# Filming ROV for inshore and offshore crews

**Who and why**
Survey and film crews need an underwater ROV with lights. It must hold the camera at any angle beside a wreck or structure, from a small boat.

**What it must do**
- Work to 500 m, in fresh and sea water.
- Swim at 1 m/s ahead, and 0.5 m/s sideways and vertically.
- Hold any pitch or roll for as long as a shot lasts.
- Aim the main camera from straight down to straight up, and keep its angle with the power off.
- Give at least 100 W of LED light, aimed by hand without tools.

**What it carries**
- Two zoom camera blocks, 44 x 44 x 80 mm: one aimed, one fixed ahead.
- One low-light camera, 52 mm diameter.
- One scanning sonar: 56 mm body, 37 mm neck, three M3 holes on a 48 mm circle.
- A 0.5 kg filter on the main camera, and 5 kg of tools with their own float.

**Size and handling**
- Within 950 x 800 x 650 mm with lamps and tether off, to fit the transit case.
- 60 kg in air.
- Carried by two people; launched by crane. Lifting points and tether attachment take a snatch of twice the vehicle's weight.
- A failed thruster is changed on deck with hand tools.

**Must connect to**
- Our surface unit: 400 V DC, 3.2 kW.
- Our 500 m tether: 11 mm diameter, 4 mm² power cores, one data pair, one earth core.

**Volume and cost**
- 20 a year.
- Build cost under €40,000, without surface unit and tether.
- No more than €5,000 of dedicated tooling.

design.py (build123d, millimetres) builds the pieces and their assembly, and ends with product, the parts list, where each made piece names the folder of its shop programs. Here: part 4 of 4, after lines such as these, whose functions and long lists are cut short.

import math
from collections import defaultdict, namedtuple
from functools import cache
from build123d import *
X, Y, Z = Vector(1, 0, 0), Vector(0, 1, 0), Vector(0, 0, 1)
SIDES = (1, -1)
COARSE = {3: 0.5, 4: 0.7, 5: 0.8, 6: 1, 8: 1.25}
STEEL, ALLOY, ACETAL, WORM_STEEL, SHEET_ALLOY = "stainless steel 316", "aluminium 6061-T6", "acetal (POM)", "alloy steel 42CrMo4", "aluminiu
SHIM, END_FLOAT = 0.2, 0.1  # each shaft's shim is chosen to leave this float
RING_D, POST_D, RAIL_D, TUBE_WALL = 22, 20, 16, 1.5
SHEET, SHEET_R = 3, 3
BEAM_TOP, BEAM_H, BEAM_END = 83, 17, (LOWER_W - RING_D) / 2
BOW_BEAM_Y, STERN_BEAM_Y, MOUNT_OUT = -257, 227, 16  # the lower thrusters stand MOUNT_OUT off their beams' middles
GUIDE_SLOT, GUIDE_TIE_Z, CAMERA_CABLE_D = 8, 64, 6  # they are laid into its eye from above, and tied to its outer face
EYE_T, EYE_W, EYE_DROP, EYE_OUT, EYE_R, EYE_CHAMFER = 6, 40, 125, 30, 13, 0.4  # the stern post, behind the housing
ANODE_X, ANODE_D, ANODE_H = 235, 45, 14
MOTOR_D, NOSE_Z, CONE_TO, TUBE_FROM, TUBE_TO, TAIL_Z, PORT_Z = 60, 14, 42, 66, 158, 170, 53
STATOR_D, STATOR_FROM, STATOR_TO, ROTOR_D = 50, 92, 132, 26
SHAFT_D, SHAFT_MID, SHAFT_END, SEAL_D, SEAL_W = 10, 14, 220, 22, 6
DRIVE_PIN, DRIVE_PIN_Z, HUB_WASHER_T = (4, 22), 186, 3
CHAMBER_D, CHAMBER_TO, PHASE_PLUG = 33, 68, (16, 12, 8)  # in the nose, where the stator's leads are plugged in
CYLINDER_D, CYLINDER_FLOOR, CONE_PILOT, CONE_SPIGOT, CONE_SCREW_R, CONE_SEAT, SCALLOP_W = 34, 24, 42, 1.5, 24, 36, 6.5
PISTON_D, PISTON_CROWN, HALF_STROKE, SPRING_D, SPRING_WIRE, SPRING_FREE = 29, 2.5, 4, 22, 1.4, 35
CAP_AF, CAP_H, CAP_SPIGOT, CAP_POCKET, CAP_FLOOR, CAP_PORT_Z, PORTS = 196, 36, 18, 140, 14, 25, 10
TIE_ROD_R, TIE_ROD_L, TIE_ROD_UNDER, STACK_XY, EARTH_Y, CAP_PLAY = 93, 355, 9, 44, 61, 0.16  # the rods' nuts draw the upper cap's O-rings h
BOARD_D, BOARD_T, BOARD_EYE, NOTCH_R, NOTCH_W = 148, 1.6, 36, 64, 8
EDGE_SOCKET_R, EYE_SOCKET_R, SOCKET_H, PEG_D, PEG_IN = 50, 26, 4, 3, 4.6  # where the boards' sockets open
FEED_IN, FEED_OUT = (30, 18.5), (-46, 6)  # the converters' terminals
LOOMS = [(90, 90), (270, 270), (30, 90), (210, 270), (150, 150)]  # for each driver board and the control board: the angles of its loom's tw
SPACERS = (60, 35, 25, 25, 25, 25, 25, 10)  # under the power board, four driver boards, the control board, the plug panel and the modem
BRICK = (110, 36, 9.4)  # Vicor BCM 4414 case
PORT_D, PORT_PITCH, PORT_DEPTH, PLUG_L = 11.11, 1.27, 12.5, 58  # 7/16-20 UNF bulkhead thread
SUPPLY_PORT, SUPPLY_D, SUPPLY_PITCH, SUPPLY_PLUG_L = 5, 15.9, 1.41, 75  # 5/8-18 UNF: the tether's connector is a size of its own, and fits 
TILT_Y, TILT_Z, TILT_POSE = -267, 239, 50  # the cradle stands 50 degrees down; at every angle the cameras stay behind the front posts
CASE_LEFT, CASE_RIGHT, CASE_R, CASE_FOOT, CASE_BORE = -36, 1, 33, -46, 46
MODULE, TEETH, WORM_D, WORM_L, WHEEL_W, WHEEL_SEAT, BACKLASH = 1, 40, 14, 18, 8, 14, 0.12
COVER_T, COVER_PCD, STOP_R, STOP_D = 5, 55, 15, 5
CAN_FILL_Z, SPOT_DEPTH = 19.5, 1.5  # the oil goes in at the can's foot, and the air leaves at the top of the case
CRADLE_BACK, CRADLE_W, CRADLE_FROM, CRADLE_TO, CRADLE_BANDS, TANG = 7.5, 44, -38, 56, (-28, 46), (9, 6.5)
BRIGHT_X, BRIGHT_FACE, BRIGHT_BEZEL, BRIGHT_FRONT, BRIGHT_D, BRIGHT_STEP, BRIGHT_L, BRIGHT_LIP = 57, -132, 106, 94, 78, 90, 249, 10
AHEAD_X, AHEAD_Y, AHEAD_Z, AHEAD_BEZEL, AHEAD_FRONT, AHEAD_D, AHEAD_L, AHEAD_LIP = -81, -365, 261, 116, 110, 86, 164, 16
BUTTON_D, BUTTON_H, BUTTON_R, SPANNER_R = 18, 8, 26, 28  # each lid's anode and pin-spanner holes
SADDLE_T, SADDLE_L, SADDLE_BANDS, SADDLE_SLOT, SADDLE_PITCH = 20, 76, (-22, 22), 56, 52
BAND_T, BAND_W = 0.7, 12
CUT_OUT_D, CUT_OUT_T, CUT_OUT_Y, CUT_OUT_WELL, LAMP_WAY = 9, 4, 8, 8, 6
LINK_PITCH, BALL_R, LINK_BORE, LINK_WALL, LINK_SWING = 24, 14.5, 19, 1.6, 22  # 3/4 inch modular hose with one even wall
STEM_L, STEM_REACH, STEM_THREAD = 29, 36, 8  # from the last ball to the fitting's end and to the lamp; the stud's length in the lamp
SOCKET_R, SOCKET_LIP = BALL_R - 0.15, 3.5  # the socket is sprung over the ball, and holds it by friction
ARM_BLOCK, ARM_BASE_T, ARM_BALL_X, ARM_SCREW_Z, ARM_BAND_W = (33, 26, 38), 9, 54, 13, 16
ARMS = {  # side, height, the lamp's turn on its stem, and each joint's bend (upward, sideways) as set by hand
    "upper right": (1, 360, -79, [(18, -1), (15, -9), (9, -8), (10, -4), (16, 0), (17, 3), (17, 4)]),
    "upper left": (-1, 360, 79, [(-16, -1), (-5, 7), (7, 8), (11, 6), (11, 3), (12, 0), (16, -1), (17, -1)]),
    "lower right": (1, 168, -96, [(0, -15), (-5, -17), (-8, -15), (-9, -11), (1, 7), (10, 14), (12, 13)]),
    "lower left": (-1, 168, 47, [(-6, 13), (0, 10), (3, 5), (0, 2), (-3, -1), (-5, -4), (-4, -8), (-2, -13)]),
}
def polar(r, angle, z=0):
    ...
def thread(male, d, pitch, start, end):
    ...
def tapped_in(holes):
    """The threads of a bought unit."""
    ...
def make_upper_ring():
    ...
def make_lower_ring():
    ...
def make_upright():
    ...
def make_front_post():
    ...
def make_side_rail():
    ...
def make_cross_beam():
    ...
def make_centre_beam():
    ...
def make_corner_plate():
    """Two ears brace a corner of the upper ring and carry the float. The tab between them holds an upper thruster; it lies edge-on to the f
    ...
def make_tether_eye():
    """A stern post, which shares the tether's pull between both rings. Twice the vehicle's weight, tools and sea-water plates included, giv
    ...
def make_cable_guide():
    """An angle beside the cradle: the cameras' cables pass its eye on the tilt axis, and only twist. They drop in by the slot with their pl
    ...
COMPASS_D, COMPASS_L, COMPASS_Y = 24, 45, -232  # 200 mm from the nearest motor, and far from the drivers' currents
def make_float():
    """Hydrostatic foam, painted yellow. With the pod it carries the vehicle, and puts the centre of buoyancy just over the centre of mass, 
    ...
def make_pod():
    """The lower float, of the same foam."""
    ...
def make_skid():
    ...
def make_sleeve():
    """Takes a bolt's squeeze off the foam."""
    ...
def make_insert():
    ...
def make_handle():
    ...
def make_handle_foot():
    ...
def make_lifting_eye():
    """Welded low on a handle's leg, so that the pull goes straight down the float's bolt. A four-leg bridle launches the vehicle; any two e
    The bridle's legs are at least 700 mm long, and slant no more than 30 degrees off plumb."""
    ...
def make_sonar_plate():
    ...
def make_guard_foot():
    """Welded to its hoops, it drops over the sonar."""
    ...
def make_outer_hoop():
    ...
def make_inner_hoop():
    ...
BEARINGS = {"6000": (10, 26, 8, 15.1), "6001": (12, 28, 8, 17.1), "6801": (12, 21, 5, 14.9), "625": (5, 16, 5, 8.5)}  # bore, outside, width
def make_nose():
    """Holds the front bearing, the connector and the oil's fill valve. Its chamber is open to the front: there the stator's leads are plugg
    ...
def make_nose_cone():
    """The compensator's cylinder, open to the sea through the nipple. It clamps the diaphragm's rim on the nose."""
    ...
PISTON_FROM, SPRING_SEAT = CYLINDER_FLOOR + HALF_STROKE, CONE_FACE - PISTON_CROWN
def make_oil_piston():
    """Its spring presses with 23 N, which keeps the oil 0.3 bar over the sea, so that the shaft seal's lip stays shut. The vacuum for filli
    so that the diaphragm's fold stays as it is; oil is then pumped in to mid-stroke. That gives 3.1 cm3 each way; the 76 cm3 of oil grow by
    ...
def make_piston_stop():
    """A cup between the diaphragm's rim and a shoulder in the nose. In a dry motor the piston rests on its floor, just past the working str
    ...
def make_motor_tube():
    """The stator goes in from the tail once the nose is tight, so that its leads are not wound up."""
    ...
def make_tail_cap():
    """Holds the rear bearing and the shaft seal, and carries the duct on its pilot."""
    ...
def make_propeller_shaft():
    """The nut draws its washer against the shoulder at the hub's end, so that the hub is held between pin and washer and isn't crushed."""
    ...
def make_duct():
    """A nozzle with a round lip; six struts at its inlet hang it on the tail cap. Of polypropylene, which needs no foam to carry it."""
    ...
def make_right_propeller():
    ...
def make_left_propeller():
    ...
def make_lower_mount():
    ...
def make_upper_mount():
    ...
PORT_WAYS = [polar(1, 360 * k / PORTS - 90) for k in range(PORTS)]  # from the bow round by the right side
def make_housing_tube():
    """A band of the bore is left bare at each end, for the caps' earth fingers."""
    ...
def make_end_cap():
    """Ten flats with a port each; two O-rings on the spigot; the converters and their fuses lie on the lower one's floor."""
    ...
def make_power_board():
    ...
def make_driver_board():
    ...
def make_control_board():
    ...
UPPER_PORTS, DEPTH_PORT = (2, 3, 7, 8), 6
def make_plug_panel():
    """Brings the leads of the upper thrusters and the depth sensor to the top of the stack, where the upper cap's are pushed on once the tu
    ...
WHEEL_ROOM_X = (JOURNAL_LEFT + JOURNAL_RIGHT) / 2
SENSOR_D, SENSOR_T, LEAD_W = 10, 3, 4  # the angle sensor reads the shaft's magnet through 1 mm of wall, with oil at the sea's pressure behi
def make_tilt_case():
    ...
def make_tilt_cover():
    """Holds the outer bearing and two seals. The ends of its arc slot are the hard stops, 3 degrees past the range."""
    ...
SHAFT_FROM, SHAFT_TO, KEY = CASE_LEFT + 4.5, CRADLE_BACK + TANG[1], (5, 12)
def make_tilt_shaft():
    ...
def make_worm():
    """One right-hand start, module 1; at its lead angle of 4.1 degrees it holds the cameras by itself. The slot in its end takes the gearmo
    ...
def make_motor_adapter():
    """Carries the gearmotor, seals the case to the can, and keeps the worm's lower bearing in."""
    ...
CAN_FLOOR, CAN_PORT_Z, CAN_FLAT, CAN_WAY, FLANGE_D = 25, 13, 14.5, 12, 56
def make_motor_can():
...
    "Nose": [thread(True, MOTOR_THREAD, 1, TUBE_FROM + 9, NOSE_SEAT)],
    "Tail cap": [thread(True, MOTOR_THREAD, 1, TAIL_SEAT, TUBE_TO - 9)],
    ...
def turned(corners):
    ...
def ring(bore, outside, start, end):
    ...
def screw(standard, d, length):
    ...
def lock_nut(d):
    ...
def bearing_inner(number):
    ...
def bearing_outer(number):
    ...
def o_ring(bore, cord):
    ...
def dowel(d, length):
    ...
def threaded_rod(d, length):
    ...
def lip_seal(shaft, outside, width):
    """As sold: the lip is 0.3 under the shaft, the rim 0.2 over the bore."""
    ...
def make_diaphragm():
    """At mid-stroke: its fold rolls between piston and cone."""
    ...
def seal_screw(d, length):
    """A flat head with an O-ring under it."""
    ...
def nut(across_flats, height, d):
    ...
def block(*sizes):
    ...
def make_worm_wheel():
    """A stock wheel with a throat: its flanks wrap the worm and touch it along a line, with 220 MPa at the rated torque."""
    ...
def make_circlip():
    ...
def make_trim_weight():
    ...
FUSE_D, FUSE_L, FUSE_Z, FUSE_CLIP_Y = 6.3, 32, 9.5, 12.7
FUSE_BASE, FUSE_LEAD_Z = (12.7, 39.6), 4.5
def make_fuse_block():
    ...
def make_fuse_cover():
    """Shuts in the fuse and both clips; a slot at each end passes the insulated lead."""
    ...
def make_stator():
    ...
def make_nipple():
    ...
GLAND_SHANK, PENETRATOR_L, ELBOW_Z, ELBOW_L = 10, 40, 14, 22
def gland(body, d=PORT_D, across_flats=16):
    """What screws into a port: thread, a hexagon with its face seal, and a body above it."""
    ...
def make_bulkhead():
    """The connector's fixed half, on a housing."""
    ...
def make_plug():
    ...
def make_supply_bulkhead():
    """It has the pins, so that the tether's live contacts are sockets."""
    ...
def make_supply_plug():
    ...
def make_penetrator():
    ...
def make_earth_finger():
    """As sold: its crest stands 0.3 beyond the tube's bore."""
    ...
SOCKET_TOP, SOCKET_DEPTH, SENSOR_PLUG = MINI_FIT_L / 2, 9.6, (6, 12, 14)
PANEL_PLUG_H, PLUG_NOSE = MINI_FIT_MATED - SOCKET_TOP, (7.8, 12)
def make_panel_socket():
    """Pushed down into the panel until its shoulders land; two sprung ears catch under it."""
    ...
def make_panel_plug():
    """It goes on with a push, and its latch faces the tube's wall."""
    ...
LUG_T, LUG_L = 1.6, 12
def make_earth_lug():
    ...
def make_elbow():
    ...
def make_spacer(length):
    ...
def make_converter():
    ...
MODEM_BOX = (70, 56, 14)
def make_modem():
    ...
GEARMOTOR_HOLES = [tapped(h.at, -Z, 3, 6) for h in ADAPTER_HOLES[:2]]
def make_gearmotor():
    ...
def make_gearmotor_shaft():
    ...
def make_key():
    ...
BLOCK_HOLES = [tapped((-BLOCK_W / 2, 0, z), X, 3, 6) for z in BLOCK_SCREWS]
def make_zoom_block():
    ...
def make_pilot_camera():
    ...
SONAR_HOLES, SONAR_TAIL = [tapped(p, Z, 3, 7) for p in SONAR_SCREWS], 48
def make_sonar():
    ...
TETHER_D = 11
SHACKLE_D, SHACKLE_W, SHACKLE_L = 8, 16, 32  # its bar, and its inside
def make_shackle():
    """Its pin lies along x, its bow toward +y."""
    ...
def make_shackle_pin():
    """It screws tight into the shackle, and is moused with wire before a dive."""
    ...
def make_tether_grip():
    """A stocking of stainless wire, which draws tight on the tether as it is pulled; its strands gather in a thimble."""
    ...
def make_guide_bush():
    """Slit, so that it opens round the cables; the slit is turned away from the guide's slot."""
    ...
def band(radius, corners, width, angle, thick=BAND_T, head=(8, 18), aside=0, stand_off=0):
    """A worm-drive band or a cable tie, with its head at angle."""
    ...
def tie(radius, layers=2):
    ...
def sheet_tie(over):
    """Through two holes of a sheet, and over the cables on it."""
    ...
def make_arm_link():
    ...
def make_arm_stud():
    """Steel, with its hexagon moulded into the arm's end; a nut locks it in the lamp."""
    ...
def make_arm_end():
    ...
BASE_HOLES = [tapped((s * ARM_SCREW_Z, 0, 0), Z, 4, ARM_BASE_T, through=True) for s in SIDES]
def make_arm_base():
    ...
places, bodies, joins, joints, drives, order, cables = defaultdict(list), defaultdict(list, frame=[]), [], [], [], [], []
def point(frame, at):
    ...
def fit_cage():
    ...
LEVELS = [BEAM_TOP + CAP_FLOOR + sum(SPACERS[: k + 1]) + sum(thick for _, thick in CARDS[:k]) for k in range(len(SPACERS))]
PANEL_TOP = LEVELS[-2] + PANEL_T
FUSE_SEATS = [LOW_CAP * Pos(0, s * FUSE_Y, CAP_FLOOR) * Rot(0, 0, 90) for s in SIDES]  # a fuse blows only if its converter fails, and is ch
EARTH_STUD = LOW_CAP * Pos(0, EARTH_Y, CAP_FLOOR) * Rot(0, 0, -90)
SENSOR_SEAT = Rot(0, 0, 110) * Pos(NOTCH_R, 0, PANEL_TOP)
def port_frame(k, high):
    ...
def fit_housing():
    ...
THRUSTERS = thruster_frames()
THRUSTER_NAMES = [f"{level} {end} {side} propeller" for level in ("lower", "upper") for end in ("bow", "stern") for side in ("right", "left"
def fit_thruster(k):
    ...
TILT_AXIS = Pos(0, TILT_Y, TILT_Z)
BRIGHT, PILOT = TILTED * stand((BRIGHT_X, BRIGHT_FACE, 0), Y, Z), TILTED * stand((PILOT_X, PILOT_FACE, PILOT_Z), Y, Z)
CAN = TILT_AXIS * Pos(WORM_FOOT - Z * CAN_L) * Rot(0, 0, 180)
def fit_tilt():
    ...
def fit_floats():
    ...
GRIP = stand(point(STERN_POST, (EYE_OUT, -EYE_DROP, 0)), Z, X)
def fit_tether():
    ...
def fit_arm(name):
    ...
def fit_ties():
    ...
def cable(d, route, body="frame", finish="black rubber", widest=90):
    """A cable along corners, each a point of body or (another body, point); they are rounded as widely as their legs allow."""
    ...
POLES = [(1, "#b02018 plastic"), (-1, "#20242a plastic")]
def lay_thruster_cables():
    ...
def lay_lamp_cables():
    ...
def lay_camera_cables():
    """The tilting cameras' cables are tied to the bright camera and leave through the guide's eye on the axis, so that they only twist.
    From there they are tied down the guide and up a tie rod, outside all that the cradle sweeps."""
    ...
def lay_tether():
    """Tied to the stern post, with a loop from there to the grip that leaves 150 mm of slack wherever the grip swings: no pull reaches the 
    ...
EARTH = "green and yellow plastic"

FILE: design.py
def lay_housing_wires():
    """From each port through the boards' notches to a socket at a board's edge; the looms rise through the middle."""
    inside = lambda k, high, r: [point(port_frame(k % PORTS, high), -Z * GLAND_SHANK), point(port_frame(k % PORTS, high), Z * (r - CAP_AF / 2))]
    notch = lambda k, z, r=NOTCH_R, aside=0: PORT_WAYS[k % PORTS] * r + Z.cross(PORT_WAYS[k % PORTS]) * aside + Z * z
    socket_z = [z + BOARD_T + SOCKET_H for z in LEVELS]
    socket = lambda k, level, aside=0, out=1: [notch(k, socket_z[level], r, aside) for r in (NOTCH_R + out, EDGE_SOCKET_R)]
    under, brick_top, modem_top = LEVELS[0] - 12, BEAM_TOP + CAP_FLOOR + BRICK[2], LEVELS[-1] + MODEM_BOX[2]
    panel_under = PANEL_TOP - SOCKET_TOP
    to_panel = lambda k: [notch(k, PANEL_TOP + PANEL_PLUG_H + z) for z in (16, 0)]
    service_loop = lambda k, r, high, low: [notch(k, high + 5, NOTCH_R), *[polar(r, 360 * k / PORTS - 90 + a, high + (low - high) * (a - 45) / 270) for a in range(45, 316, 45)]]  # the cap lifts 120 mm on these
    wire = lambda d, route, colour="#20242a": cable(d, route, finish=f"{colour} plastic", widest=3.4 * d)
    for s in SIDES:
        wire(4, [*inside(4 * s, 0, 61), notch(4 * s, under - 17, 54), notch(3 * s, under - 8, 54), notch(3 * s, under + 4, NOTCH_R + 3), *socket(3 * s, 1, out=4)])
        wire(4, [*inside(3 * s, 0, 60), notch(2 * s, under), *socket(2 * s, 2, out=4)])
        for k, level, r in ((3 * s, 3, 54), (2 * s, 4, 48)):
            wire(4, [notch(k, panel_under), *socket(k, level, out=0)])
            wire(4, [inside(k, 1, 60)[0], *service_loop(k, r, 378, 366), *to_panel(k)])
        for pole, colour in POLES:
            a = 0.9 * pole
            beside = lambda k, r: [p + Z.cross(PORT_WAYS[k % PORTS]) * a for p in inside(k, 0, r)]
            cable(1.6, [*beside(s, 60), notch(s, under, aside=a - 2 * s), *socket(s, 5, a - 2 * s)], finish=colour, widest=8)
            cable(1.6, [*beside(2 * s, 66), notch(2 * s, under - 22 + a * s, 52, a), notch(s, under - 12 + a * s, 52, a + 2 * s), notch(s, under, aside=a + 2 * s), *socket(s, 5, a + 2 * s)], finish=colour, widest=8)
        # The 400 V cores are double-insulated, and stay on the lower cap's floor, under all other leads
        start, terminal, output = inside(SUPPLY_PORT, 0, 55)[0], *(Vector(x, y * s, brick_top) for x, y in (FEED_IN, FEED_OUT))
        clip_in, clip_out = (point(FUSE_SEATS[s < 0], (0, k * (FUSE_CLIP_Y + 3), FUSE_LEAD_Z)) for k in SIDES)
        live, over = start + Vector(-4.2 + 2.2 * (s < 0), 0, -2), brick_top + 10
        run = [live - Y * 25, (-30, 60, clip_in.Z)] if s > 0 else [live - Y * 22, (-4, 56, over), (-22, 28, over), (-30, -20, over), (-30, -32, over)]
        wire(2, [live, *run, clip_in - X * 14.3, clip_in], "#d06018")
        wire(2, [clip_out, clip_out + X * 14, Vector(terminal.X, clip_out.Y - 3 * s, over), terminal + Vector(0, 2.6 * s, over - brick_top), terminal + Y * 2.6 * s], "#d06018")
        back = start + Vector(3.1 + 1.1 * s, 0, -2)
        wire(2, [back, back - Y * 22, (back.X + 2, 56, over), terminal + Vector(0, -2.6 * s, over - brick_top), terminal - Y * 2.6 * s], "#808488")
        wire(6, [output, output + Z * (LEVELS[0] - 16 - brick_top)], "#b02018")
    lug = point(EARTH_STUD, (0, LUG_L - 2, LUG_T))
    cable(2, [start - Z * 4.2, start - Vector(0, 21, 4.2), lug + Vector(0, -1, 4), lug - Y * 3], finish=EARTH, widest=6.5)
    wire(2.5, [start + Z * 2.5, notch(SUPPLY_PORT, start.Z + 2.5, NOTCH_R + 1.3), notch(SUPPLY_PORT, socket_z[-1], NOTCH_R + 1.3), (0, MODEM_BOX[1] / 2, socket_z[-1])], "#2050a0")
    wire(4, [*inside(0, 0, NOTCH_R - 2), *socket(0, 5, out=4)], "#2050a0")
    on_plug = lambda y, z: point(SENSOR_SEAT, (0, y, z))
    wire(2, [inside(DEPTH_PORT, 1, 60)[0], *service_loop(DEPTH_PORT, 38, 376, 368), *[on_plug(0, SENSOR_PLUG[2] + z) for z in (20, 0)]], "#2050a0")
    wire(2, [on_plug(-SENSOR_PLUG[1] / 2, 10), on_plug(-SENSOR_PLUG[1] + 1, 10), notch(SUPPLY_PORT, PANEL_TOP + 10, NOTCH_R - 1.5), *socket(SUPPLY_PORT, 5, out=-1.5)], "#2050a0")
    for k in (0, 1, 9, 4):
        loop_end = 360 * k / PORTS - 90
        wire(2.5, [inside(k, 1, 22)[0], *service_loop(k, 28, 377, 366), polar(20, loop_end, 366), polar(20, loop_end, modem_top)], "#2050a0")
    wire(3, [(MODEM_BOX[0] / 2, 0, socket_z[-1]), (NOTCH_R, 0, socket_z[-1]), (NOTCH_R, 0, socket_z[5]), (EDGE_SOCKET_R, 0, socket_z[5])], "#2050a0")
    for level, (start, end) in enumerate(LOOMS, 1):
        wire(5, [polar(EYE_SOCKET_R, start, socket_z[0]), polar(8, start, socket_z[0]), polar(8, end, socket_z[level]), polar(EYE_SOCKET_R, end, socket_z[level])], "#b02018")


# ---------------------------------------------------------------- The product


def copies(name, piece):
    return [at * piece for at in places[name]]


def made(name, material, finish):
    return name, {"folder": name.lower().replace(" ", "_"), "material": material, "finish": finish, **({"threads": THREADS[name]} if name in THREADS else {})}


def bought(name, what, finish, grams=None, material=None, **more):
    return name, {"bought": what, "finish": finish, **({"grams": grams} if grams else {}), **({"material": material} if material else {}), **more}


BRIGHT_STEEL, BLACK, YELLOW = "chrome", "#17181a anodised", "#e3dc1e paint"
PORT_THREAD, SUPPLY_THREAD = [thread(True, PORT_D, PORT_PITCH, 0, -GLAND_SHANK)], [thread(True, SUPPLY_D, SUPPLY_PITCH, 0, -GLAND_SHANK)]
MOTOR, GEARMOTOR = "frameless brushless motor 50 x 52, 48 V 350 W, 1.3 N m", "DC gear motor 26 mm 24 V 30 W, 5.3 to 1, for running in oil"
CONNECTOR, HOSE = "wet-mate connector with locking sleeve, 7/16-20 UNF, 300 bar, 600 V 20 A a pin", "modular ball-and-socket friction arm 3/4 inch"
SUPPLY_CONNECTOR = "keyed five-pin wet-mate connector with locking sleeve, large shell, 5/8-18 UNF, 300 bar, 600 V 10 A a pin"
PANEL_CONNECTOR, FUSE_HOLDER = "latching panel connector Mini-Fit Jr. 2 x 3, 600 V 9 A a pin, two pins a phase", "fuse clip block 6.3 x 32 with insulating cover, 600 V"
SHACKLE = f"D shackle {SHACKLE_D} mm with screw pin, working load 5 kN"
SCREWS = {"Cap screw": "ISO4762", "Button screw": "ISO7380", "Countersunk screw": "ISO10642"}
O_RINGS = {"Motor O-ring": (50, 2), "Housing O-ring": (157, 3), "Cover O-ring": (42, 2), "Adapter O-ring": (28, 1.5), "Lid O-ring": (70, 2), "Window O-ring": (82, 2), "Lamp O-ring": (62, 2)}

if __name__ == "__main__":
    fit_cage()
    for number in range(len(THRUSTERS) - 1, -1, -1):
        fit_thruster(number)
    fit_housing()
    fit_tilt()
    fit_floats()
    fit_tether()
    for arm in ARMS:
        fit_arm(arm)
    fit_ties()
    lay_thruster_cables()
    lay_lamp_cables()
    lay_camera_cables()
    lay_tether()
    lay_housing_wires()

    assembly = Compound(children=[
        *copies("Upper ring", make_upper_ring()),  # Upper ring
        *copies("Lower ring", make_lower_ring()),  # Lower ring
        *copies("Upright", make_upright()),  # Upright
        *copies("Front post", make_front_post()),  # Front post
        *copies("Side rail", make_side_rail()),  # Side rail
        *copies("Cross beam", make_cross_beam()),  # Cross beam
        *copies("Centre beam", make_centre_beam()),  # Centre beam
        *copies("Corner plate", make_corner_plate()),  # Corner plate
        *copies("Tether eye", make_tether_eye()),  # Tether eye
        *copies("Cable guide", make_cable_guide()),  # Cable guide
        *copies("Float", make_float()),  # Float
        *copies("Pod", make_pod()),  # Pod
        *copies("Skid", make_skid()),  # Skid
        *copies("Sleeve", make_sleeve()),  # Sleeve
        *copies("Insert", make_insert()),  # Insert
        *copies("Handle", make_handle()),  # Handle
        *copies("Handle foot", make_handle_foot()),  # Handle foot
        *copies("Lifting eye", make_lifting_eye()),  # Lifting eye
        *copies("Sonar plate", make_sonar_plate()),  # Sonar plate
        *copies("Guard foot", make_guard_foot()),  # Guard foot
        *copies("Outer hoop", make_outer_hoop()),  # Outer hoop
        *copies("Inner hoop", make_inner_hoop()),  # Inner hoop
        *copies("Nose", make_nose()),  # Nose
        *copies("Nose cone", make_nose_cone()),  # Nose cone
        *copies("Oil piston", make_oil_piston()),  # Oil piston
        *copies("Piston stop", make_piston_stop()),  # Piston stop
        *copies("Motor tube", make_motor_tube()),  # Motor tube
        *copies("Tail cap", make_tail_cap()),  # Tail cap
        *copies("Propeller shaft", make_propeller_shaft()),  # Propeller shaft
        *copies("Duct", make_duct()),  # Duct
        *copies("Right propeller", make_right_propeller()),  # Right propeller
        *copies("Left propeller", make_left_propeller()),  # Left propeller
        *copies("Lower mount", make_lower_mount()),  # Lower mount
        *copies("Upper mount", make_upper_mount()),  # Upper mount
        *copies("Housing tube", make_housing_tube()),  # Housing tube
        *copies("End cap", make_end_cap()),  # End cap
        *copies("Power board", make_power_board()),  # Power board
        *copies("Driver board", make_driver_board()),  # Driver board
        *copies("Control board", make_control_board()),  # Control board
        *copies("Plug panel", make_plug_panel()),  # Plug panel
        *copies("Tilt case", make_tilt_case()),  # Tilt case
        *copies("Tilt cover", make_tilt_cover()),  # Tilt cover
        *copies("Tilt shaft", make_tilt_shaft()),  # Tilt shaft
        *copies("Worm wheel", make_worm_wheel()),  # Worm wheel
        *copies("Worm", make_worm()),  # Worm
        *copies("Motor adapter", make_motor_adapter()),  # Motor adapter
        *copies("Motor can", make_motor_can()),  # Motor can
        *copies("Cradle", make_cradle()),  # Cradle
        *copies("Pilot clamp", make_pilot_clamp()),  # Pilot clamp
        *copies("Bright body", make_bright_body()),  # Bright body
        *copies("Bright bezel", make_bright_bezel()),  # Bright bezel
        *copies("Forward body", make_forward_body()),  # Forward body
        *copies("Forward bezel", make_forward_bezel()),  # Forward bezel
        *copies("Port ring", make_port_ring()),  # Port ring
        *copies("Camera window", make_camera_window()),  # Camera window
        *copies("Camera lid", make_camera_lid()),  # Camera lid
        *copies("Long sled", make_long_sled()),  # Long sled
        *copies("Short sled", make_short_sled()),  # Short sled
        *copies("Lens ring", make_lens_ring()),  # Lens ring
        *copies("Camera saddle", make_camera_saddle()),  # Camera saddle
        *copies("Lamp body", make_lamp_body()),  # Lamp body
        *copies("Lamp bezel", make_lamp_bezel()),  # Lamp bezel
        *copies("Lamp window", make_lamp_window()),  # Lamp window
        *copies("Reflector", make_reflector()),  # Reflector
        *copies("Lamp board", make_lamp_board()),  # Lamp board
        *copies("Arm block", make_arm_block()),  # Arm block
        *copies("Stator", make_stator()),  # Stator
        *copies("Bulkhead", make_bulkhead()),  # Bulkhead
        *copies("Plug", make_plug()),  # Plug
        *copies("Supply bulkhead", make_supply_bulkhead()),  # Supply bulkhead
        *copies("Supply plug", make_supply_plug()),  # Supply plug
        *copies("Penetrator", make_penetrator()),  # Penetrator
        *copies("Elbow", make_elbow()),  # Elbow
        *copies("Earth lug", make_earth_lug()),  # Earth lug
        *copies("Earth finger", make_earth_finger()),  # Earth finger
        *copies("Panel socket", make_panel_socket()),  # Panel socket
        *copies("Panel plug", make_panel_plug()),  # Panel plug
        *copies("Sensor plug", block(*SENSOR_PLUG)),  # Sensor plug
        *copies("Phase plug", block(*PHASE_PLUG)),  # Phase plug
        *copies("Motor plug", block(5, 12, 5)),  # Motor plug
        *copies("Guide bush", make_guide_bush()),  # Guide bush
        *copies("Snap bush", turned([(3, -1.5), (6.5, -1.5, 0.5), (6.5, 0), (5.25, 0), (5.25, SHEET, -0.5), (3, SHEET)])),  # Snap bush
        *copies("Converter", make_converter()),  # Converter
        *copies("Modem", make_modem()),  # Modem
        *copies("Gearmotor", make_gearmotor()),  # Gearmotor
        *copies("Gearmotor shaft", make_gearmotor_shaft()),  # Gearmotor shaft
        *copies("Key", make_key()),  # Key
        *copies("Zoom block", make_zoom_block()),  # Zoom block
        *copies("Pilot camera", make_pilot_camera()),  # Pilot camera
        *copies("Sonar", make_sonar()),  # Sonar
        *copies("Compass", dowel(COMPASS_D - 0.1, COMPASS_L)),  # Compass
        *copies("Cut-out", dowel(CUT_OUT_D, CUT_OUT_T)),  # Cut-out
        *copies("Tether grip", make_tether_grip()),  # Tether grip
        *copies("Shackle", make_shackle()),  # Shackle
        *copies("Shackle pin", make_shackle_pin()),  # Shackle pin
        *copies("Arm base", make_arm_base()),  # Arm base
        *copies("Arm link", make_arm_link()),  # Arm link
        *copies("Arm end", make_arm_end()),  # Arm end
        *copies("Arm stud", make_arm_stud()),  # Arm stud
        *copies("Rotor", ring(SHAFT_MID + 0.04, ROTOR_D, STATOR_FROM, STATOR_TO)),  # Rotor
        *copies("Vent nipple", make_nipple()),  # Vent nipple
        *copies("Diaphragm", make_diaphragm()),  # Diaphragm
        *copies("Oil spring", ring(SPRING_D - 2 * SPRING_WIRE, SPRING_D, 0, SPRING_SEAT - CYLINDER_FLOOR)),  # Oil spring
        *copies("Fill valve", seal_screw(5, 9)),  # Fill valve
        *copies("Vent screw", seal_screw(4, 6)),  # Vent screw
        *copies("Side screw", turned([(0, -12), (3, -12, -0.6), (3, 0), (4.5, 0), (4.5, 3), (8, 3, 1), (8, 7, 1), (0, 7)])),  # Side screw
        *copies("Compensator", gland([(7, 3), (7, 8), (10, 8, -1), (10, 34, 2), (0, 34)])),  # Compensator
        *copies("Motor shim", ring(19, 25.9, 0, SHIM)),  # Motor shim
        *copies("Tilt shim", ring(15, 20.9, 0, SHIM)),  # Tilt shim
        *copies("Circlip", make_circlip()),  # Circlip
        *copies("Trim weight", make_trim_weight()),  # Trim weight
        *copies("Fuse block", make_fuse_block()),  # Fuse block
        *copies("Fuse cover", make_fuse_cover()),  # Fuse cover
        *copies("Fuse", dowel(FUSE_D, FUSE_L)),  # Fuse
        *copies("Propeller seal", lip_seal(SHAFT_D, SEAL_D, SEAL_W)),  # Propeller seal
        *copies("Tilt seal", lip_seal(12, 18, 3)),  # Tilt seal
        *copies("Depth sensor", gland([(7.5, 3), (7.5, 22, -1), (0, 22)])),  # Depth sensor
        *copies("Vacuum plug", gland([(9, 3), (9, 14, -1), (0, 14)], SUPPLY_D, 22)),  # Vacuum plug
        *copies("Angle sensor", dowel(SENSOR_D - 0.1, SENSOR_T)),  # Angle sensor
        *copies("Magnet", dowel(6, 3)),  # Magnet
        *copies("Pilot window", turned([(0, 1), (19, 1), (19, 4), (0, 4)])),  # Pilot window
        *copies("Anode", turned([(3.3, 0), (ANODE_D / 2, 0), (ANODE_D / 2 - 3, ANODE_H, 3), (3.3, ANODE_H)])),  # Anode
        *copies("Button anode", turned([(2.25, 0), (BUTTON_D / 2, 0), (BUTTON_D / 2 - 1, BUTTON_H, 1.5), (2.25, BUTTON_H)])),  # Button anode
        *copies("Cradle band", band(BRIGHT_D / 2, [(BRIGHT_X - CRADLE_BACK, CRADLE_W / 2)], BAND_W, 100)),  # Cradle band
        *copies("Saddle band", band(AHEAD_D / 2, [(SADDLE_SLOT, SADDLE_T / 2)], BAND_W, 170)),  # Saddle band
        *copies("Arm band", band(POST_D / 2, [(BLOCK_FROM, ARM_BLOCK[1] / 2), (ARM_BLOCK[0] - 1, ARM_BLOCK[1] / 2)], ARM_BAND_W, 90, head=(7, 16), aside=-17, stand_off=3)),  # Arm band
        *copies("Rail tie", tie(RING_D / 2)),  # Rail tie
        *copies("Upright tie", tie(POST_D / 2)),  # Upright tie
        *copies("Arm tie", tie(SOCKET_R + LINK_WALL, 1)),  # Arm tie
        *copies("Beam tie", sheet_tie(9)),  # Beam tie
        *copies("Guide tie", sheet_tie(CAMERA_CABLE_D + 0.4)),  # Guide tie
        *copies("Rod tie", band(3, [(3 + 2 * CAMERA_CABLE_D + 0.6, 3.1)], 3.6, 100, 1, (3.5, 4))),  # Rod tie
        *copies("Tether tie", band(TETHER_D / 2, [(TETHER_D / 2 + EYE_W, EYE_T / 2)], 7.6, 180, 1.8, (6, 8))),  # Tether tie
        *copies("Camera tie", band(BRIGHT_D / 2, [(BRIGHT_D / 2 + 7.5, 6.8)], 3.6, 40, 1, (3.5, 4))),  # Camera tie
        *copies("Tie rod", threaded_rod(6, TIE_ROD_L)),  # Tie rod
        *copies("Drive pin", dowel(*DRIVE_PIN)),  # Drive pin
        *copies("Stop pin", dowel(STOP_D, 12)),  # Stop pin
        *copies("Lock nut M6", lock_nut(6)),  # Lock nut M6
        *copies("Lock nut M8", lock_nut(8)),  # Lock nut M8
        *copies("Nut M6", nut(10, 5.2, 6)),  # Nut M6
        *copies("Weld nut", nut(11, 5, 6)),  # Weld nut
        *copies("Hub washer", ring(6.4, 17, 0, HUB_WASHER_T)),  # Hub washer
        *copies("Washer M3", ring(3.2, 7, 0, 0.5)),  # Washer M3
        *copies("Large washer M8", ring(8.4, 24, 0, 2)),  # Large washer M8
        *copies("Spacer 10", make_spacer(10)),  # Spacer 10
        *copies("Spacer 25", make_spacer(25)),  # Spacer 25
        *copies("Spacer 35", make_spacer(35)),  # Spacer 35
        *copies("Spacer 60", make_spacer(60)),  # Spacer 60
        *copies("Bearing 6000 inner", bearing_inner("6000")),  # Bearing 6000 inner
        *copies("Bearing 6000 outer", bearing_outer("6000")),  # Bearing 6000 outer
        *copies("Bearing 6001 inner", bearing_inner("6001")),  # Bearing 6001 inner
        *copies("Bearing 6001 outer", bearing_outer("6001")),  # Bearing 6001 outer
        *copies("Bearing 6801 inner", bearing_inner("6801")),  # Bearing 6801 inner
        *copies("Bearing 6801 outer", bearing_outer("6801")),  # Bearing 6801 outer
        *copies("Bearing 625 inner", bearing_inner("625")),  # Bearing 625 inner
        *copies("Bearing 625 outer", bearing_outer("625")),  # Bearing 625 outer
        *copies("Motor O-ring", o_ring(*O_RINGS["Motor O-ring"])),  # Motor O-ring
        *copies("Housing O-ring", o_ring(*O_RINGS["Housing O-ring"])),  # Housing O-ring
        *copies("Cover O-ring", o_ring(*O_RINGS["Cover O-ring"])),  # Cover O-ring
        *copies("Adapter O-ring", o_ring(*O_RINGS["Adapter O-ring"])),  # Adapter O-ring
        *copies("Lid O-ring", o_ring(*O_RINGS["Lid O-ring"])),  # Lid O-ring
        *copies("Window O-ring", o_ring(*O_RINGS["Window O-ring"])),  # Window O-ring
        *copies("Lamp O-ring", o_ring(*O_RINGS["Lamp O-ring"])),  # Lamp O-ring
        *copies("Button screw M3x6", screw("ISO7380", 3, 6)),  # Button screw M3x6
        *copies("Button screw M3x8", screw("ISO7380", 3, 8)),  # Button screw M3x8
        *copies("Button screw M4x16", screw("ISO7380", 4, 16)),  # Button screw M4x16
        *copies("Button screw M5x16", screw("ISO7380", 5, 16)),  # Button screw M5x16
        *copies("Button screw M6x20", screw("ISO7380", 6, 20)),  # Button screw M6x20
        *copies("Cap screw M3x8", screw("ISO4762", 3, 8)),  # Cap screw M3x8
        *copies("Cap screw M3x12", screw("ISO4762", 3, 12)),  # Cap screw M3x12
        *copies("Cap screw M3x16", screw("ISO4762", 3, 16)),  # Cap screw M3x16
        *copies("Cap screw M4x8", screw("ISO4762", 4, 8)),  # Cap screw M4x8
        *copies("Cap screw M4x12", screw("ISO4762", 4, 12)),  # Cap screw M4x12
        *copies("Cap screw M4x20", screw("ISO4762", 4, 20)),  # Cap screw M4x20
        *copies("Cap screw M4x50", screw("ISO4762", 4, 50)),  # Cap screw M4x50
        *copies("Cap screw M5x20", screw("ISO4762", 5, 20)),  # Cap screw M5x20
        *copies("Cap screw M6x12", screw("ISO4762", 6, 12)),  # Cap screw M6x12
        *copies("Cap screw M6x16", screw("ISO4762", 6, 16)),  # Cap screw M6x16
        *copies("Cap screw M6x25", screw("ISO4762", 6, 25)),  # Cap screw M6x25
        *copies("Cap screw M8x80", screw("ISO4762", 8, 80)),  # Cap screw M8x80
        *copies("Countersunk screw M3x12", screw("ISO10642", 3, 12)),  # Countersunk screw M3x12
        *copies("Countersunk screw M4x12", screw("ISO10642", 4, 12)),  # Countersunk screw M4x12
        *copies("Countersunk screw M5x16", screw("ISO10642", 5, 16)),  # Countersunk screw M5x16
        *copies("Countersunk screw M6x20", screw("ISO10642", 6, 20)),  # Countersunk screw M6x20
    ])

    product = {
        "name": "Open-frame imaging ROV with eight thrusters",
        "yearly": 20,
        "pieces": dict([
            *[made(name, STEEL, BRIGHT_STEEL) for name in ("Upper ring", "Lower ring", "Upright", "Front post", "Side rail", "Handle", "Outer hoop", "Inner hoop")],
            *[made(name, STEEL, "stainless steel") for name in ("Cross beam", "Centre beam", "Corner plate", "Tether eye", "Handle foot", "Lifting eye", "Sonar plate", "Guard foot", "Propeller shaft", "Tilt shaft")],
            made("Float", "foam", YELLOW), made("Pod", "foam", YELLOW), made("Skid", "PP", "black plastic"), made("Sleeve", "PVC", "grey plastic"), made("Insert", "PVC", "grey plastic"),
            *[made(name, ALLOY, BLACK) for name in ("Nose", "Tail cap", "Motor tube", "Forward body", "Forward bezel", "Camera lid", "Lamp body", "Lamp bezel")],
            made("Right propeller", "ASA", "#3a1416 plastic"), made("Left propeller", "ASA", "#3a1416 plastic"),
            *[made(name, ALLOY, BLACK) for name in ("Lower mount", "Upper mount", "Housing tube", "End cap", "Tilt case", "Tilt cover", "Motor adapter", "Motor can", "Cradle", "Pilot clamp")],
            *[made(name, "FR4", "green plastic") for name in ("Power board", "Driver board", "Control board")], made("Lamp board", "FR4", "white plastic"),
            made("Worm", WORM_STEEL, "steel"), made("Bright body", ALLOY, BLACK), made("Bright bezel", ACETAL, "#2c3032 plastic"),
            made("Port ring", ALLOY, "aluminium"), made("Piston stop", ALLOY, "aluminium"), made("Duct", "PP", "black plastic"), made("Camera window", "acrylic", "clear"), made("Lamp window", "acrylic", "clear"),
            *[made(name, SHEET_ALLOY, "aluminium") for name in ("Long sled", "Short sled", "Plug panel")], made("Cable guide", SHEET_ALLOY, BLACK),
            *[made(name, ACETAL, "black plastic") for name in ("Nose cone", "Oil piston", "Lens ring", "Camera saddle", "Arm block")], made("Reflector", ACETAL, "white plastic"),
            *[bought(name, f"{standard} {name.split()[-1]}", "stainless steel", material=STEEL) for name in places for kind, standard in SCREWS.items() if name.startswith(kind)],
            *[bought(name, what, "stainless steel", material=STEEL) for name, what in (("Lock nut M6", "ISO7040 M6"), ("Lock nut M8", "ISO7040 M8"), ("Washer M3", "ISO7089 M3"), ("Large washer M8", "large washer ISO 7093 8.4 x 24"),
                                                                                     ("Tie rod", f"ROD M6x{TIE_ROD_L}"), ("Drive pin", "ISO2338 {}x{}".format(*DRIVE_PIN)), ("Nut M6", "ISO4032 M6"), ("Hub washer", "heavy washer DIN 7349 6.4 x 17 x 3"), ("Stop pin", f"ISO2338 {STOP_D}x12"), ("Key", "parallel key DIN 6885 A {0}x{0}x{1}".format(*KEY)))],
            *[bought(f"Bearing {number} {part}", f"BEARING {number}", "steel") for number in BEARINGS for part in ("inner", "outer")],
            *[bought(name, f"ORING {bore}x{cord}", "black rubber", material="rubber NBR") for name, (bore, cord) in O_RINGS.items()],
            *[bought(f"Spacer {length}", f"hex spacer M4 x {length}, male-female", "brass", material="brass C360", threads=[thread(True, 4, 0.7, 0, -6), thread(False, 4, 0.7, length, length - 8)]) for length in sorted(set(SPACERS))],
            bought("Stator", MOTOR, "copper", 400), bought("Rotor", MOTOR, "steel", 100),
            bought("Propeller seal", "rotary shaft seal 10 x 22 x 6", "black rubber", 4, "rubber FKM"), bought("Tilt seal", "rotary shaft seal 12 x 18 x 3", "black rubber", 1, "rubber FKM"),
            bought("Vent nipple", "nylon nipple M5, 2 mm bore", "white plastic", 1, "PA6", threads=[thread(True, 5, 0.8, NOSE_Z, NOSE_Z + 10)]),
            bought("Diaphragm", f"fabric-reinforced rolling diaphragm {CYLINDER_D} x {PISTON_D}", "black rubber", material="rubber NBR"),
            bought("Oil spring", f"compression spring {SPRING_WIRE} x {SPRING_D} x {SPRING_FREE}, 1.3 N/mm", "stainless steel", 4, STEEL),
            bought("Fill valve", "oil fill valve M5 with O-ring and cap", "stainless steel", material=STEEL, threads=[thread(True, 5, 0.8, 0, -9)]),
            bought("Vent screw", "sealing screw M4 x 6 with O-ring", "stainless steel", material=STEEL, threads=[thread(True, 4, 0.7, 0, -6)]),
            bought("Side screw", "nylon thumb screw M6 x 12", "black plastic", material="PA6", threads=[thread(True, 6, 1, 0, -12)]),
            bought("Weld nut", "weld nut DIN 929 M6", "stainless steel", material=STEEL, threads=[thread(False, 6, 1, 0, 5)]),
            bought("Worm wheel", "throated worm wheel, module 1, 40 teeth, right hand, for a 14 mm worm, bore 14 with 5 mm keyway DIN 6885", "phosphor bronze", material="phosphor bronze"),
            bought("Phase plug", "keyed three-pole plug pair 30 A", "yellow plastic", 4), bought("Motor plug", "keyed two-pole plug pair 3 A", "white plastic", 1),
            bought("Panel socket", PANEL_CONNECTOR, "white plastic", 3, "PA6"), bought("Panel plug", PANEL_CONNECTOR, "white plastic", 3, "PA6"), bought("Sensor plug", "keyed four-pole plug pair 1 A", "white plastic", 1),
            bought("Earth finger", "earthing contact spring, tinned", "tin", material="phosphor bronze", flexible=True), bought("Guide bush", "split cable grommet 20 x 15", "black rubber", material="rubber NBR"),
            bought("Cut-out", "bimetal thermal cut-out 45 C, 60 V DC 2.5 A, self-resetting", "white plastic", 1), bought("Compass", "potted magnetometer 48 V 0.3 W, RS-485, 600 m", "black plastic", 35),
            bought("Button anode", "zinc button anode 18 x 8", "zinc", material="zinc"), bought("Compensator", "sprung oil compensator 5 cm3, 0.3 bar, 7/16-20 UNF", BLACK, 25, threads=PORT_THREAD),
            bought("Motor shim", "shim ring DIN 988 19 x 26 x 0.2", "steel"), bought("Tilt shim", "shim ring DIN 988 15 x 21 x 0.2", "steel"),
            bought("Circlip", "circlip DIN 471 12 x 1", "steel", material="spring steel", flexible=True), bought("Trim weight", "coated lead trim weight 160 x 70 x 8", "black plastic", 1000),
            bought("Fuse block", FUSE_HOLDER, "black plastic", 8), bought("Fuse cover", FUSE_HOLDER, "grey plastic", material="PC"), bought("Fuse", "ceramic fuse 6.3 x 32, 8 A 500 V DC", "white plastic", 3),
            bought("Bulkhead", CONNECTOR, "stainless steel", 35, threads=[*PORT_THREAD, thread(True, 15, 1, 9, 21)]), bought("Plug", CONNECTOR, "#8c211b plastic", 20, threads=[thread(False, 15, 1, 9, 24)]),
            bought("Supply bulkhead", SUPPLY_CONNECTOR, "stainless steel", 85, threads=[*SUPPLY_THREAD, thread(True, 21, 1.5, 9, 26)]), bought("Supply plug", SUPPLY_CONNECTOR, "#8c211b plastic", 50, threads=[thread(False, 21, 1.5, 9, 30)]),
            bought("Penetrator", "potted cable penetrator 7/16-20 UNF, anodised", "black rubber", 12, ALLOY, threads=PORT_THREAD), bought("Elbow", "potted right-angle penetrator 7/16-20 UNF, anodised", "black rubber", 14, ALLOY, threads=PORT_THREAD),
            bought("Earth lug", "ring terminal M4 with toothed washer", "brass", material="copper"), bought("Snap bush", "push-in cable grommet 10 x 6", "black rubber", material="rubber NBR"),
            bought("Depth sensor", "digital pressure sensor 60 bar, 16 bit, I2C, 7/16-20 UNF, 3.3 V", "stainless steel", 40, threads=PORT_THREAD), bought("Vacuum plug", "vacuum test plug 5/8-18 UNF", "stainless steel", 45, threads=SUPPLY_THREAD),
            bought("Converter", "isolated bus converter 400 V to 50 V 1750 W, fixed ratio, input 260 to 410 V", "black plastic", 145), bought("Modem", "video encoder and tether modem card 12 V 8 W, with outlets for three cameras and a sonar", "#1f3f7a plastic", 90),
            bought("Gearmotor", GEARMOTOR, "steel", 220, threads=tapped_in(GEARMOTOR_HOLES)), bought("Gearmotor shaft", GEARMOTOR, "steel", 5),
            bought("Angle sensor", "potted magnetic absolute angle sensor 3.3 V", "black plastic", 2), bought("Magnet", "MAGNET 6x3", "steel"),
            bought("Zoom block", "HD zoom block camera 12 V 4 W", "#101216 plastic", 210, threads=tapped_in(BLOCK_HOLES)),
            bought("Pilot camera", "low-light underwater camera 12 V 2 W", BLACK, 300), bought("Pilot window", "low-light underwater camera 12 V 2 W", "#1d4f8c plastic", 10),
            bought("Sonar", "scanning sonar head 48 V 4 W, 750 m", "black rubber", 320, threads=tapped_in(SONAR_HOLES)),
            bought("Anode", "zinc disc anode 45 x 14", "zinc", material="zinc"), bought("Tether grip", "wire mesh cable grip with thimble for 10 to 13 mm, breaking load 12 kN", "stainless steel", 90, STEEL),
            bought("Shackle", SHACKLE, "stainless steel", material=STEEL, threads=[{"male": False, "d": SHACKLE_D, "pitch": COARSE[SHACKLE_D], "from": [-SHACKLE_W / 2, 0, 0], "to": [-SHACKLE_W / 2 - SHACKLE_D, 0, 0]}]),
            bought("Shackle pin", SHACKLE, "stainless steel", material=STEEL, threads=[thread(True, SHACKLE_D, COARSE[SHACKLE_D], -SHACKLE_W - SHACKLE_D, -SHACKLE_W - 2 * SHACKLE_D)]),
            *[bought(name, f"worm-drive band clamp {width} mm", "stainless steel", material=STEEL, flexible=True) for name, width in (("Cradle band", BAND_W), ("Saddle band", BAND_W), ("Arm band", ARM_BAND_W))],

            *[bought(name, "cable tie 3.6 mm", "black plastic", material="PA6") for name in ("Rail tie", "Upright tie", "Arm tie", "Beam tie", "Camera tie", "Guide tie", "Rod tie")], bought("Tether tie", "cable tie 7.6 mm", "black plastic", material="PA6"),
            bought("Arm base", HOSE, "#1b1c1e plastic", material=ACETAL, threads=tapped_in(BASE_HOLES)), bought("Arm link", HOSE, "#1b1c1e plastic", material=ACETAL, flexible=True),
            bought("Arm end", HOSE, "#1b1c1e plastic", material=ACETAL), bought("Arm stud", HOSE, "stainless steel", material=STEEL, threads=[thread(True, 6, 1, STEM_L, STEM_REACH + STEM_THREAD)]),
        ]),
        "bodies": dict(bodies),
        "joins": joins,
        "joints": joints,
        "couples": [{"follows": "worm", "drive": "tilt", "ratio": TEETH, "between": ["Worm-1", "Worm wheel-1"]}],
        "drives": drives,
        "tools": [{"on": "Bright bezel-1", "at": list(BRIGHT.position), "payload_kg": 0.5}, {"on": "Cross beam-1", "at": [0, BOW_BEAM_Y, BEAM_TOP], "payload_kg": 5}],
        "balances": True,  # it swims
        # Supply rails
        #   400 V, 7.9 A: from the surface unit by the tether and lower port 5, the one large connector, through a covered 8 A fuse each to the two converters. All of it lies in the lower cap.
        #     The surface unit holds 400 V within 1%, and makes up no drop. The tether's 4 mm2 cores have 4.4 ohm in 500 m, and damp its ringing: the converters see 365 V at full load,
        #     and never over 404 when the load falls away. The stop button, the breaker and the insulation monitor are in the surface unit and open both poles; the control board's
        #     watchdog stops all drivers when the link falls silent. The drivers let the propellers coast, and feed nothing back.
        #     The tether's earth core ends on a stud in the lower cap, and a finger on each cap bonds the tube and the upper cap. Its data pair rises to the modem.
        #   48 V (50 idle, 45 at full load), 62 A (73 at most): from the converters to the power board, by XT60 plugs with plus on the square pole; it precharges the capacitors with 4 A before it closes the return;
        #     then by a loom to each driver board (30 A fuse, 34 A plug) and the control board (10 A fuse). The fuses sit in holders.
        #   24 V 2.1 A, 12 V 2 A and 3.3 V 0.3 A: step-down converters on the control board.
        # Loads
        #   Thrusters, 48 V, 7.3 A rated and 14.6 A peak each, sensorless, wound for 2000 rpm at 42 V: two bridges on each driver board. Every bridge, plug and lead bears the peak. The drivers
        #     report their currents, and the control board scales all commands together to keep the rail under 62 A. Boards 1 to 4 drive the lower stern pair (lower
        #     ports 4, 6), the lower bow pair (lower ports 3, 7) and, through the plug panel, the upper stern pair (upper ports 3, 7) and the upper bow pair (upper ports 2, 8).
        #   Tilt gearmotor, 24 V 1.3 A, limited to 2.1 A: a bridge on the control board; its angle sensor, 3.3 V, shares the cable (lower port 0). The worm is its brake.
        #   Lamps, 1 A each from 48 V: four current drivers on the control board (upper lamps: lower ports 1, 9; lower lamps: lower ports 2, 8).
        #     Out of the water a cut-out in each lamp opens its string at 45 C, before it can burn a hand.
        #   Pilot, bright and forward camera, 12 V (upper ports 0, 1, 9), and the sonar with the compass, 48 V (upper port 4): fed and read through the modem.
        #   Depth sensor, 3.3 V, I2C, 2 cm a count, zeroed on deck (upper port 6, and its plug on the panel); gyros and leak sensor on the control board. The water cools all: there is no fan.
        "cables": cables,
        "order": order,
        "show": [
            {"light": True, "seconds": 0.5},
            {"move": {"tilt": TILT_POSE, **{name: 1080 * hand for name, (_, _, hand) in zip(THRUSTER_NAMES, THRUSTERS)}}, "seconds": 1.5, "steady": True},
            {"move": {"tilt": TILT_POSE + 45, **{name: 2160 * hand for name, (_, _, hand) in zip(THRUSTER_NAMES, THRUSTERS)}}, "seconds": 1.5, "steady": True},
            {"move": {"tilt": TILT_POSE - 80, **{name: 0 for name in THRUSTER_NAMES}}, "seconds": 2.5, "steady": True},
        ],
        "spec": {
            "grams": 60000, "volts": 400, "watts": 3200, "ip": 68,
            "loads": [
                *[{"on": "Tether eye-1", "at": list(GRIP.position), "newtons": 1340, "way": pull} for pull in ([0, 1, 0], [0, 0, 1])],
                *[{"on": f"Lifting eye-{k}", "newtons": 774, "way": [-0.402 * sx, -0.297 * sy, 0.866]} for k, (sx, sy) in enumerate([(a, b) for a in SIDES for b in SIDES], 1)], *[{"on": f"Handle-{k}", "newtons": 400, "way": [0, 0, 1]} for k in (1, 2)],
            ],
            "flows": [{"of": "oil", "bar": 0.3, "in": list(point(CAN, (-CAN_WAY / 2, 0, CAN_FILL_Z))), "out": list(point(TILT_AXIS, (WHEEL_ROOM_X, 0, CASE_BORE / 2 + 1)))}],  # the tilt unit, from fill valve to bleed screw
        },
    }
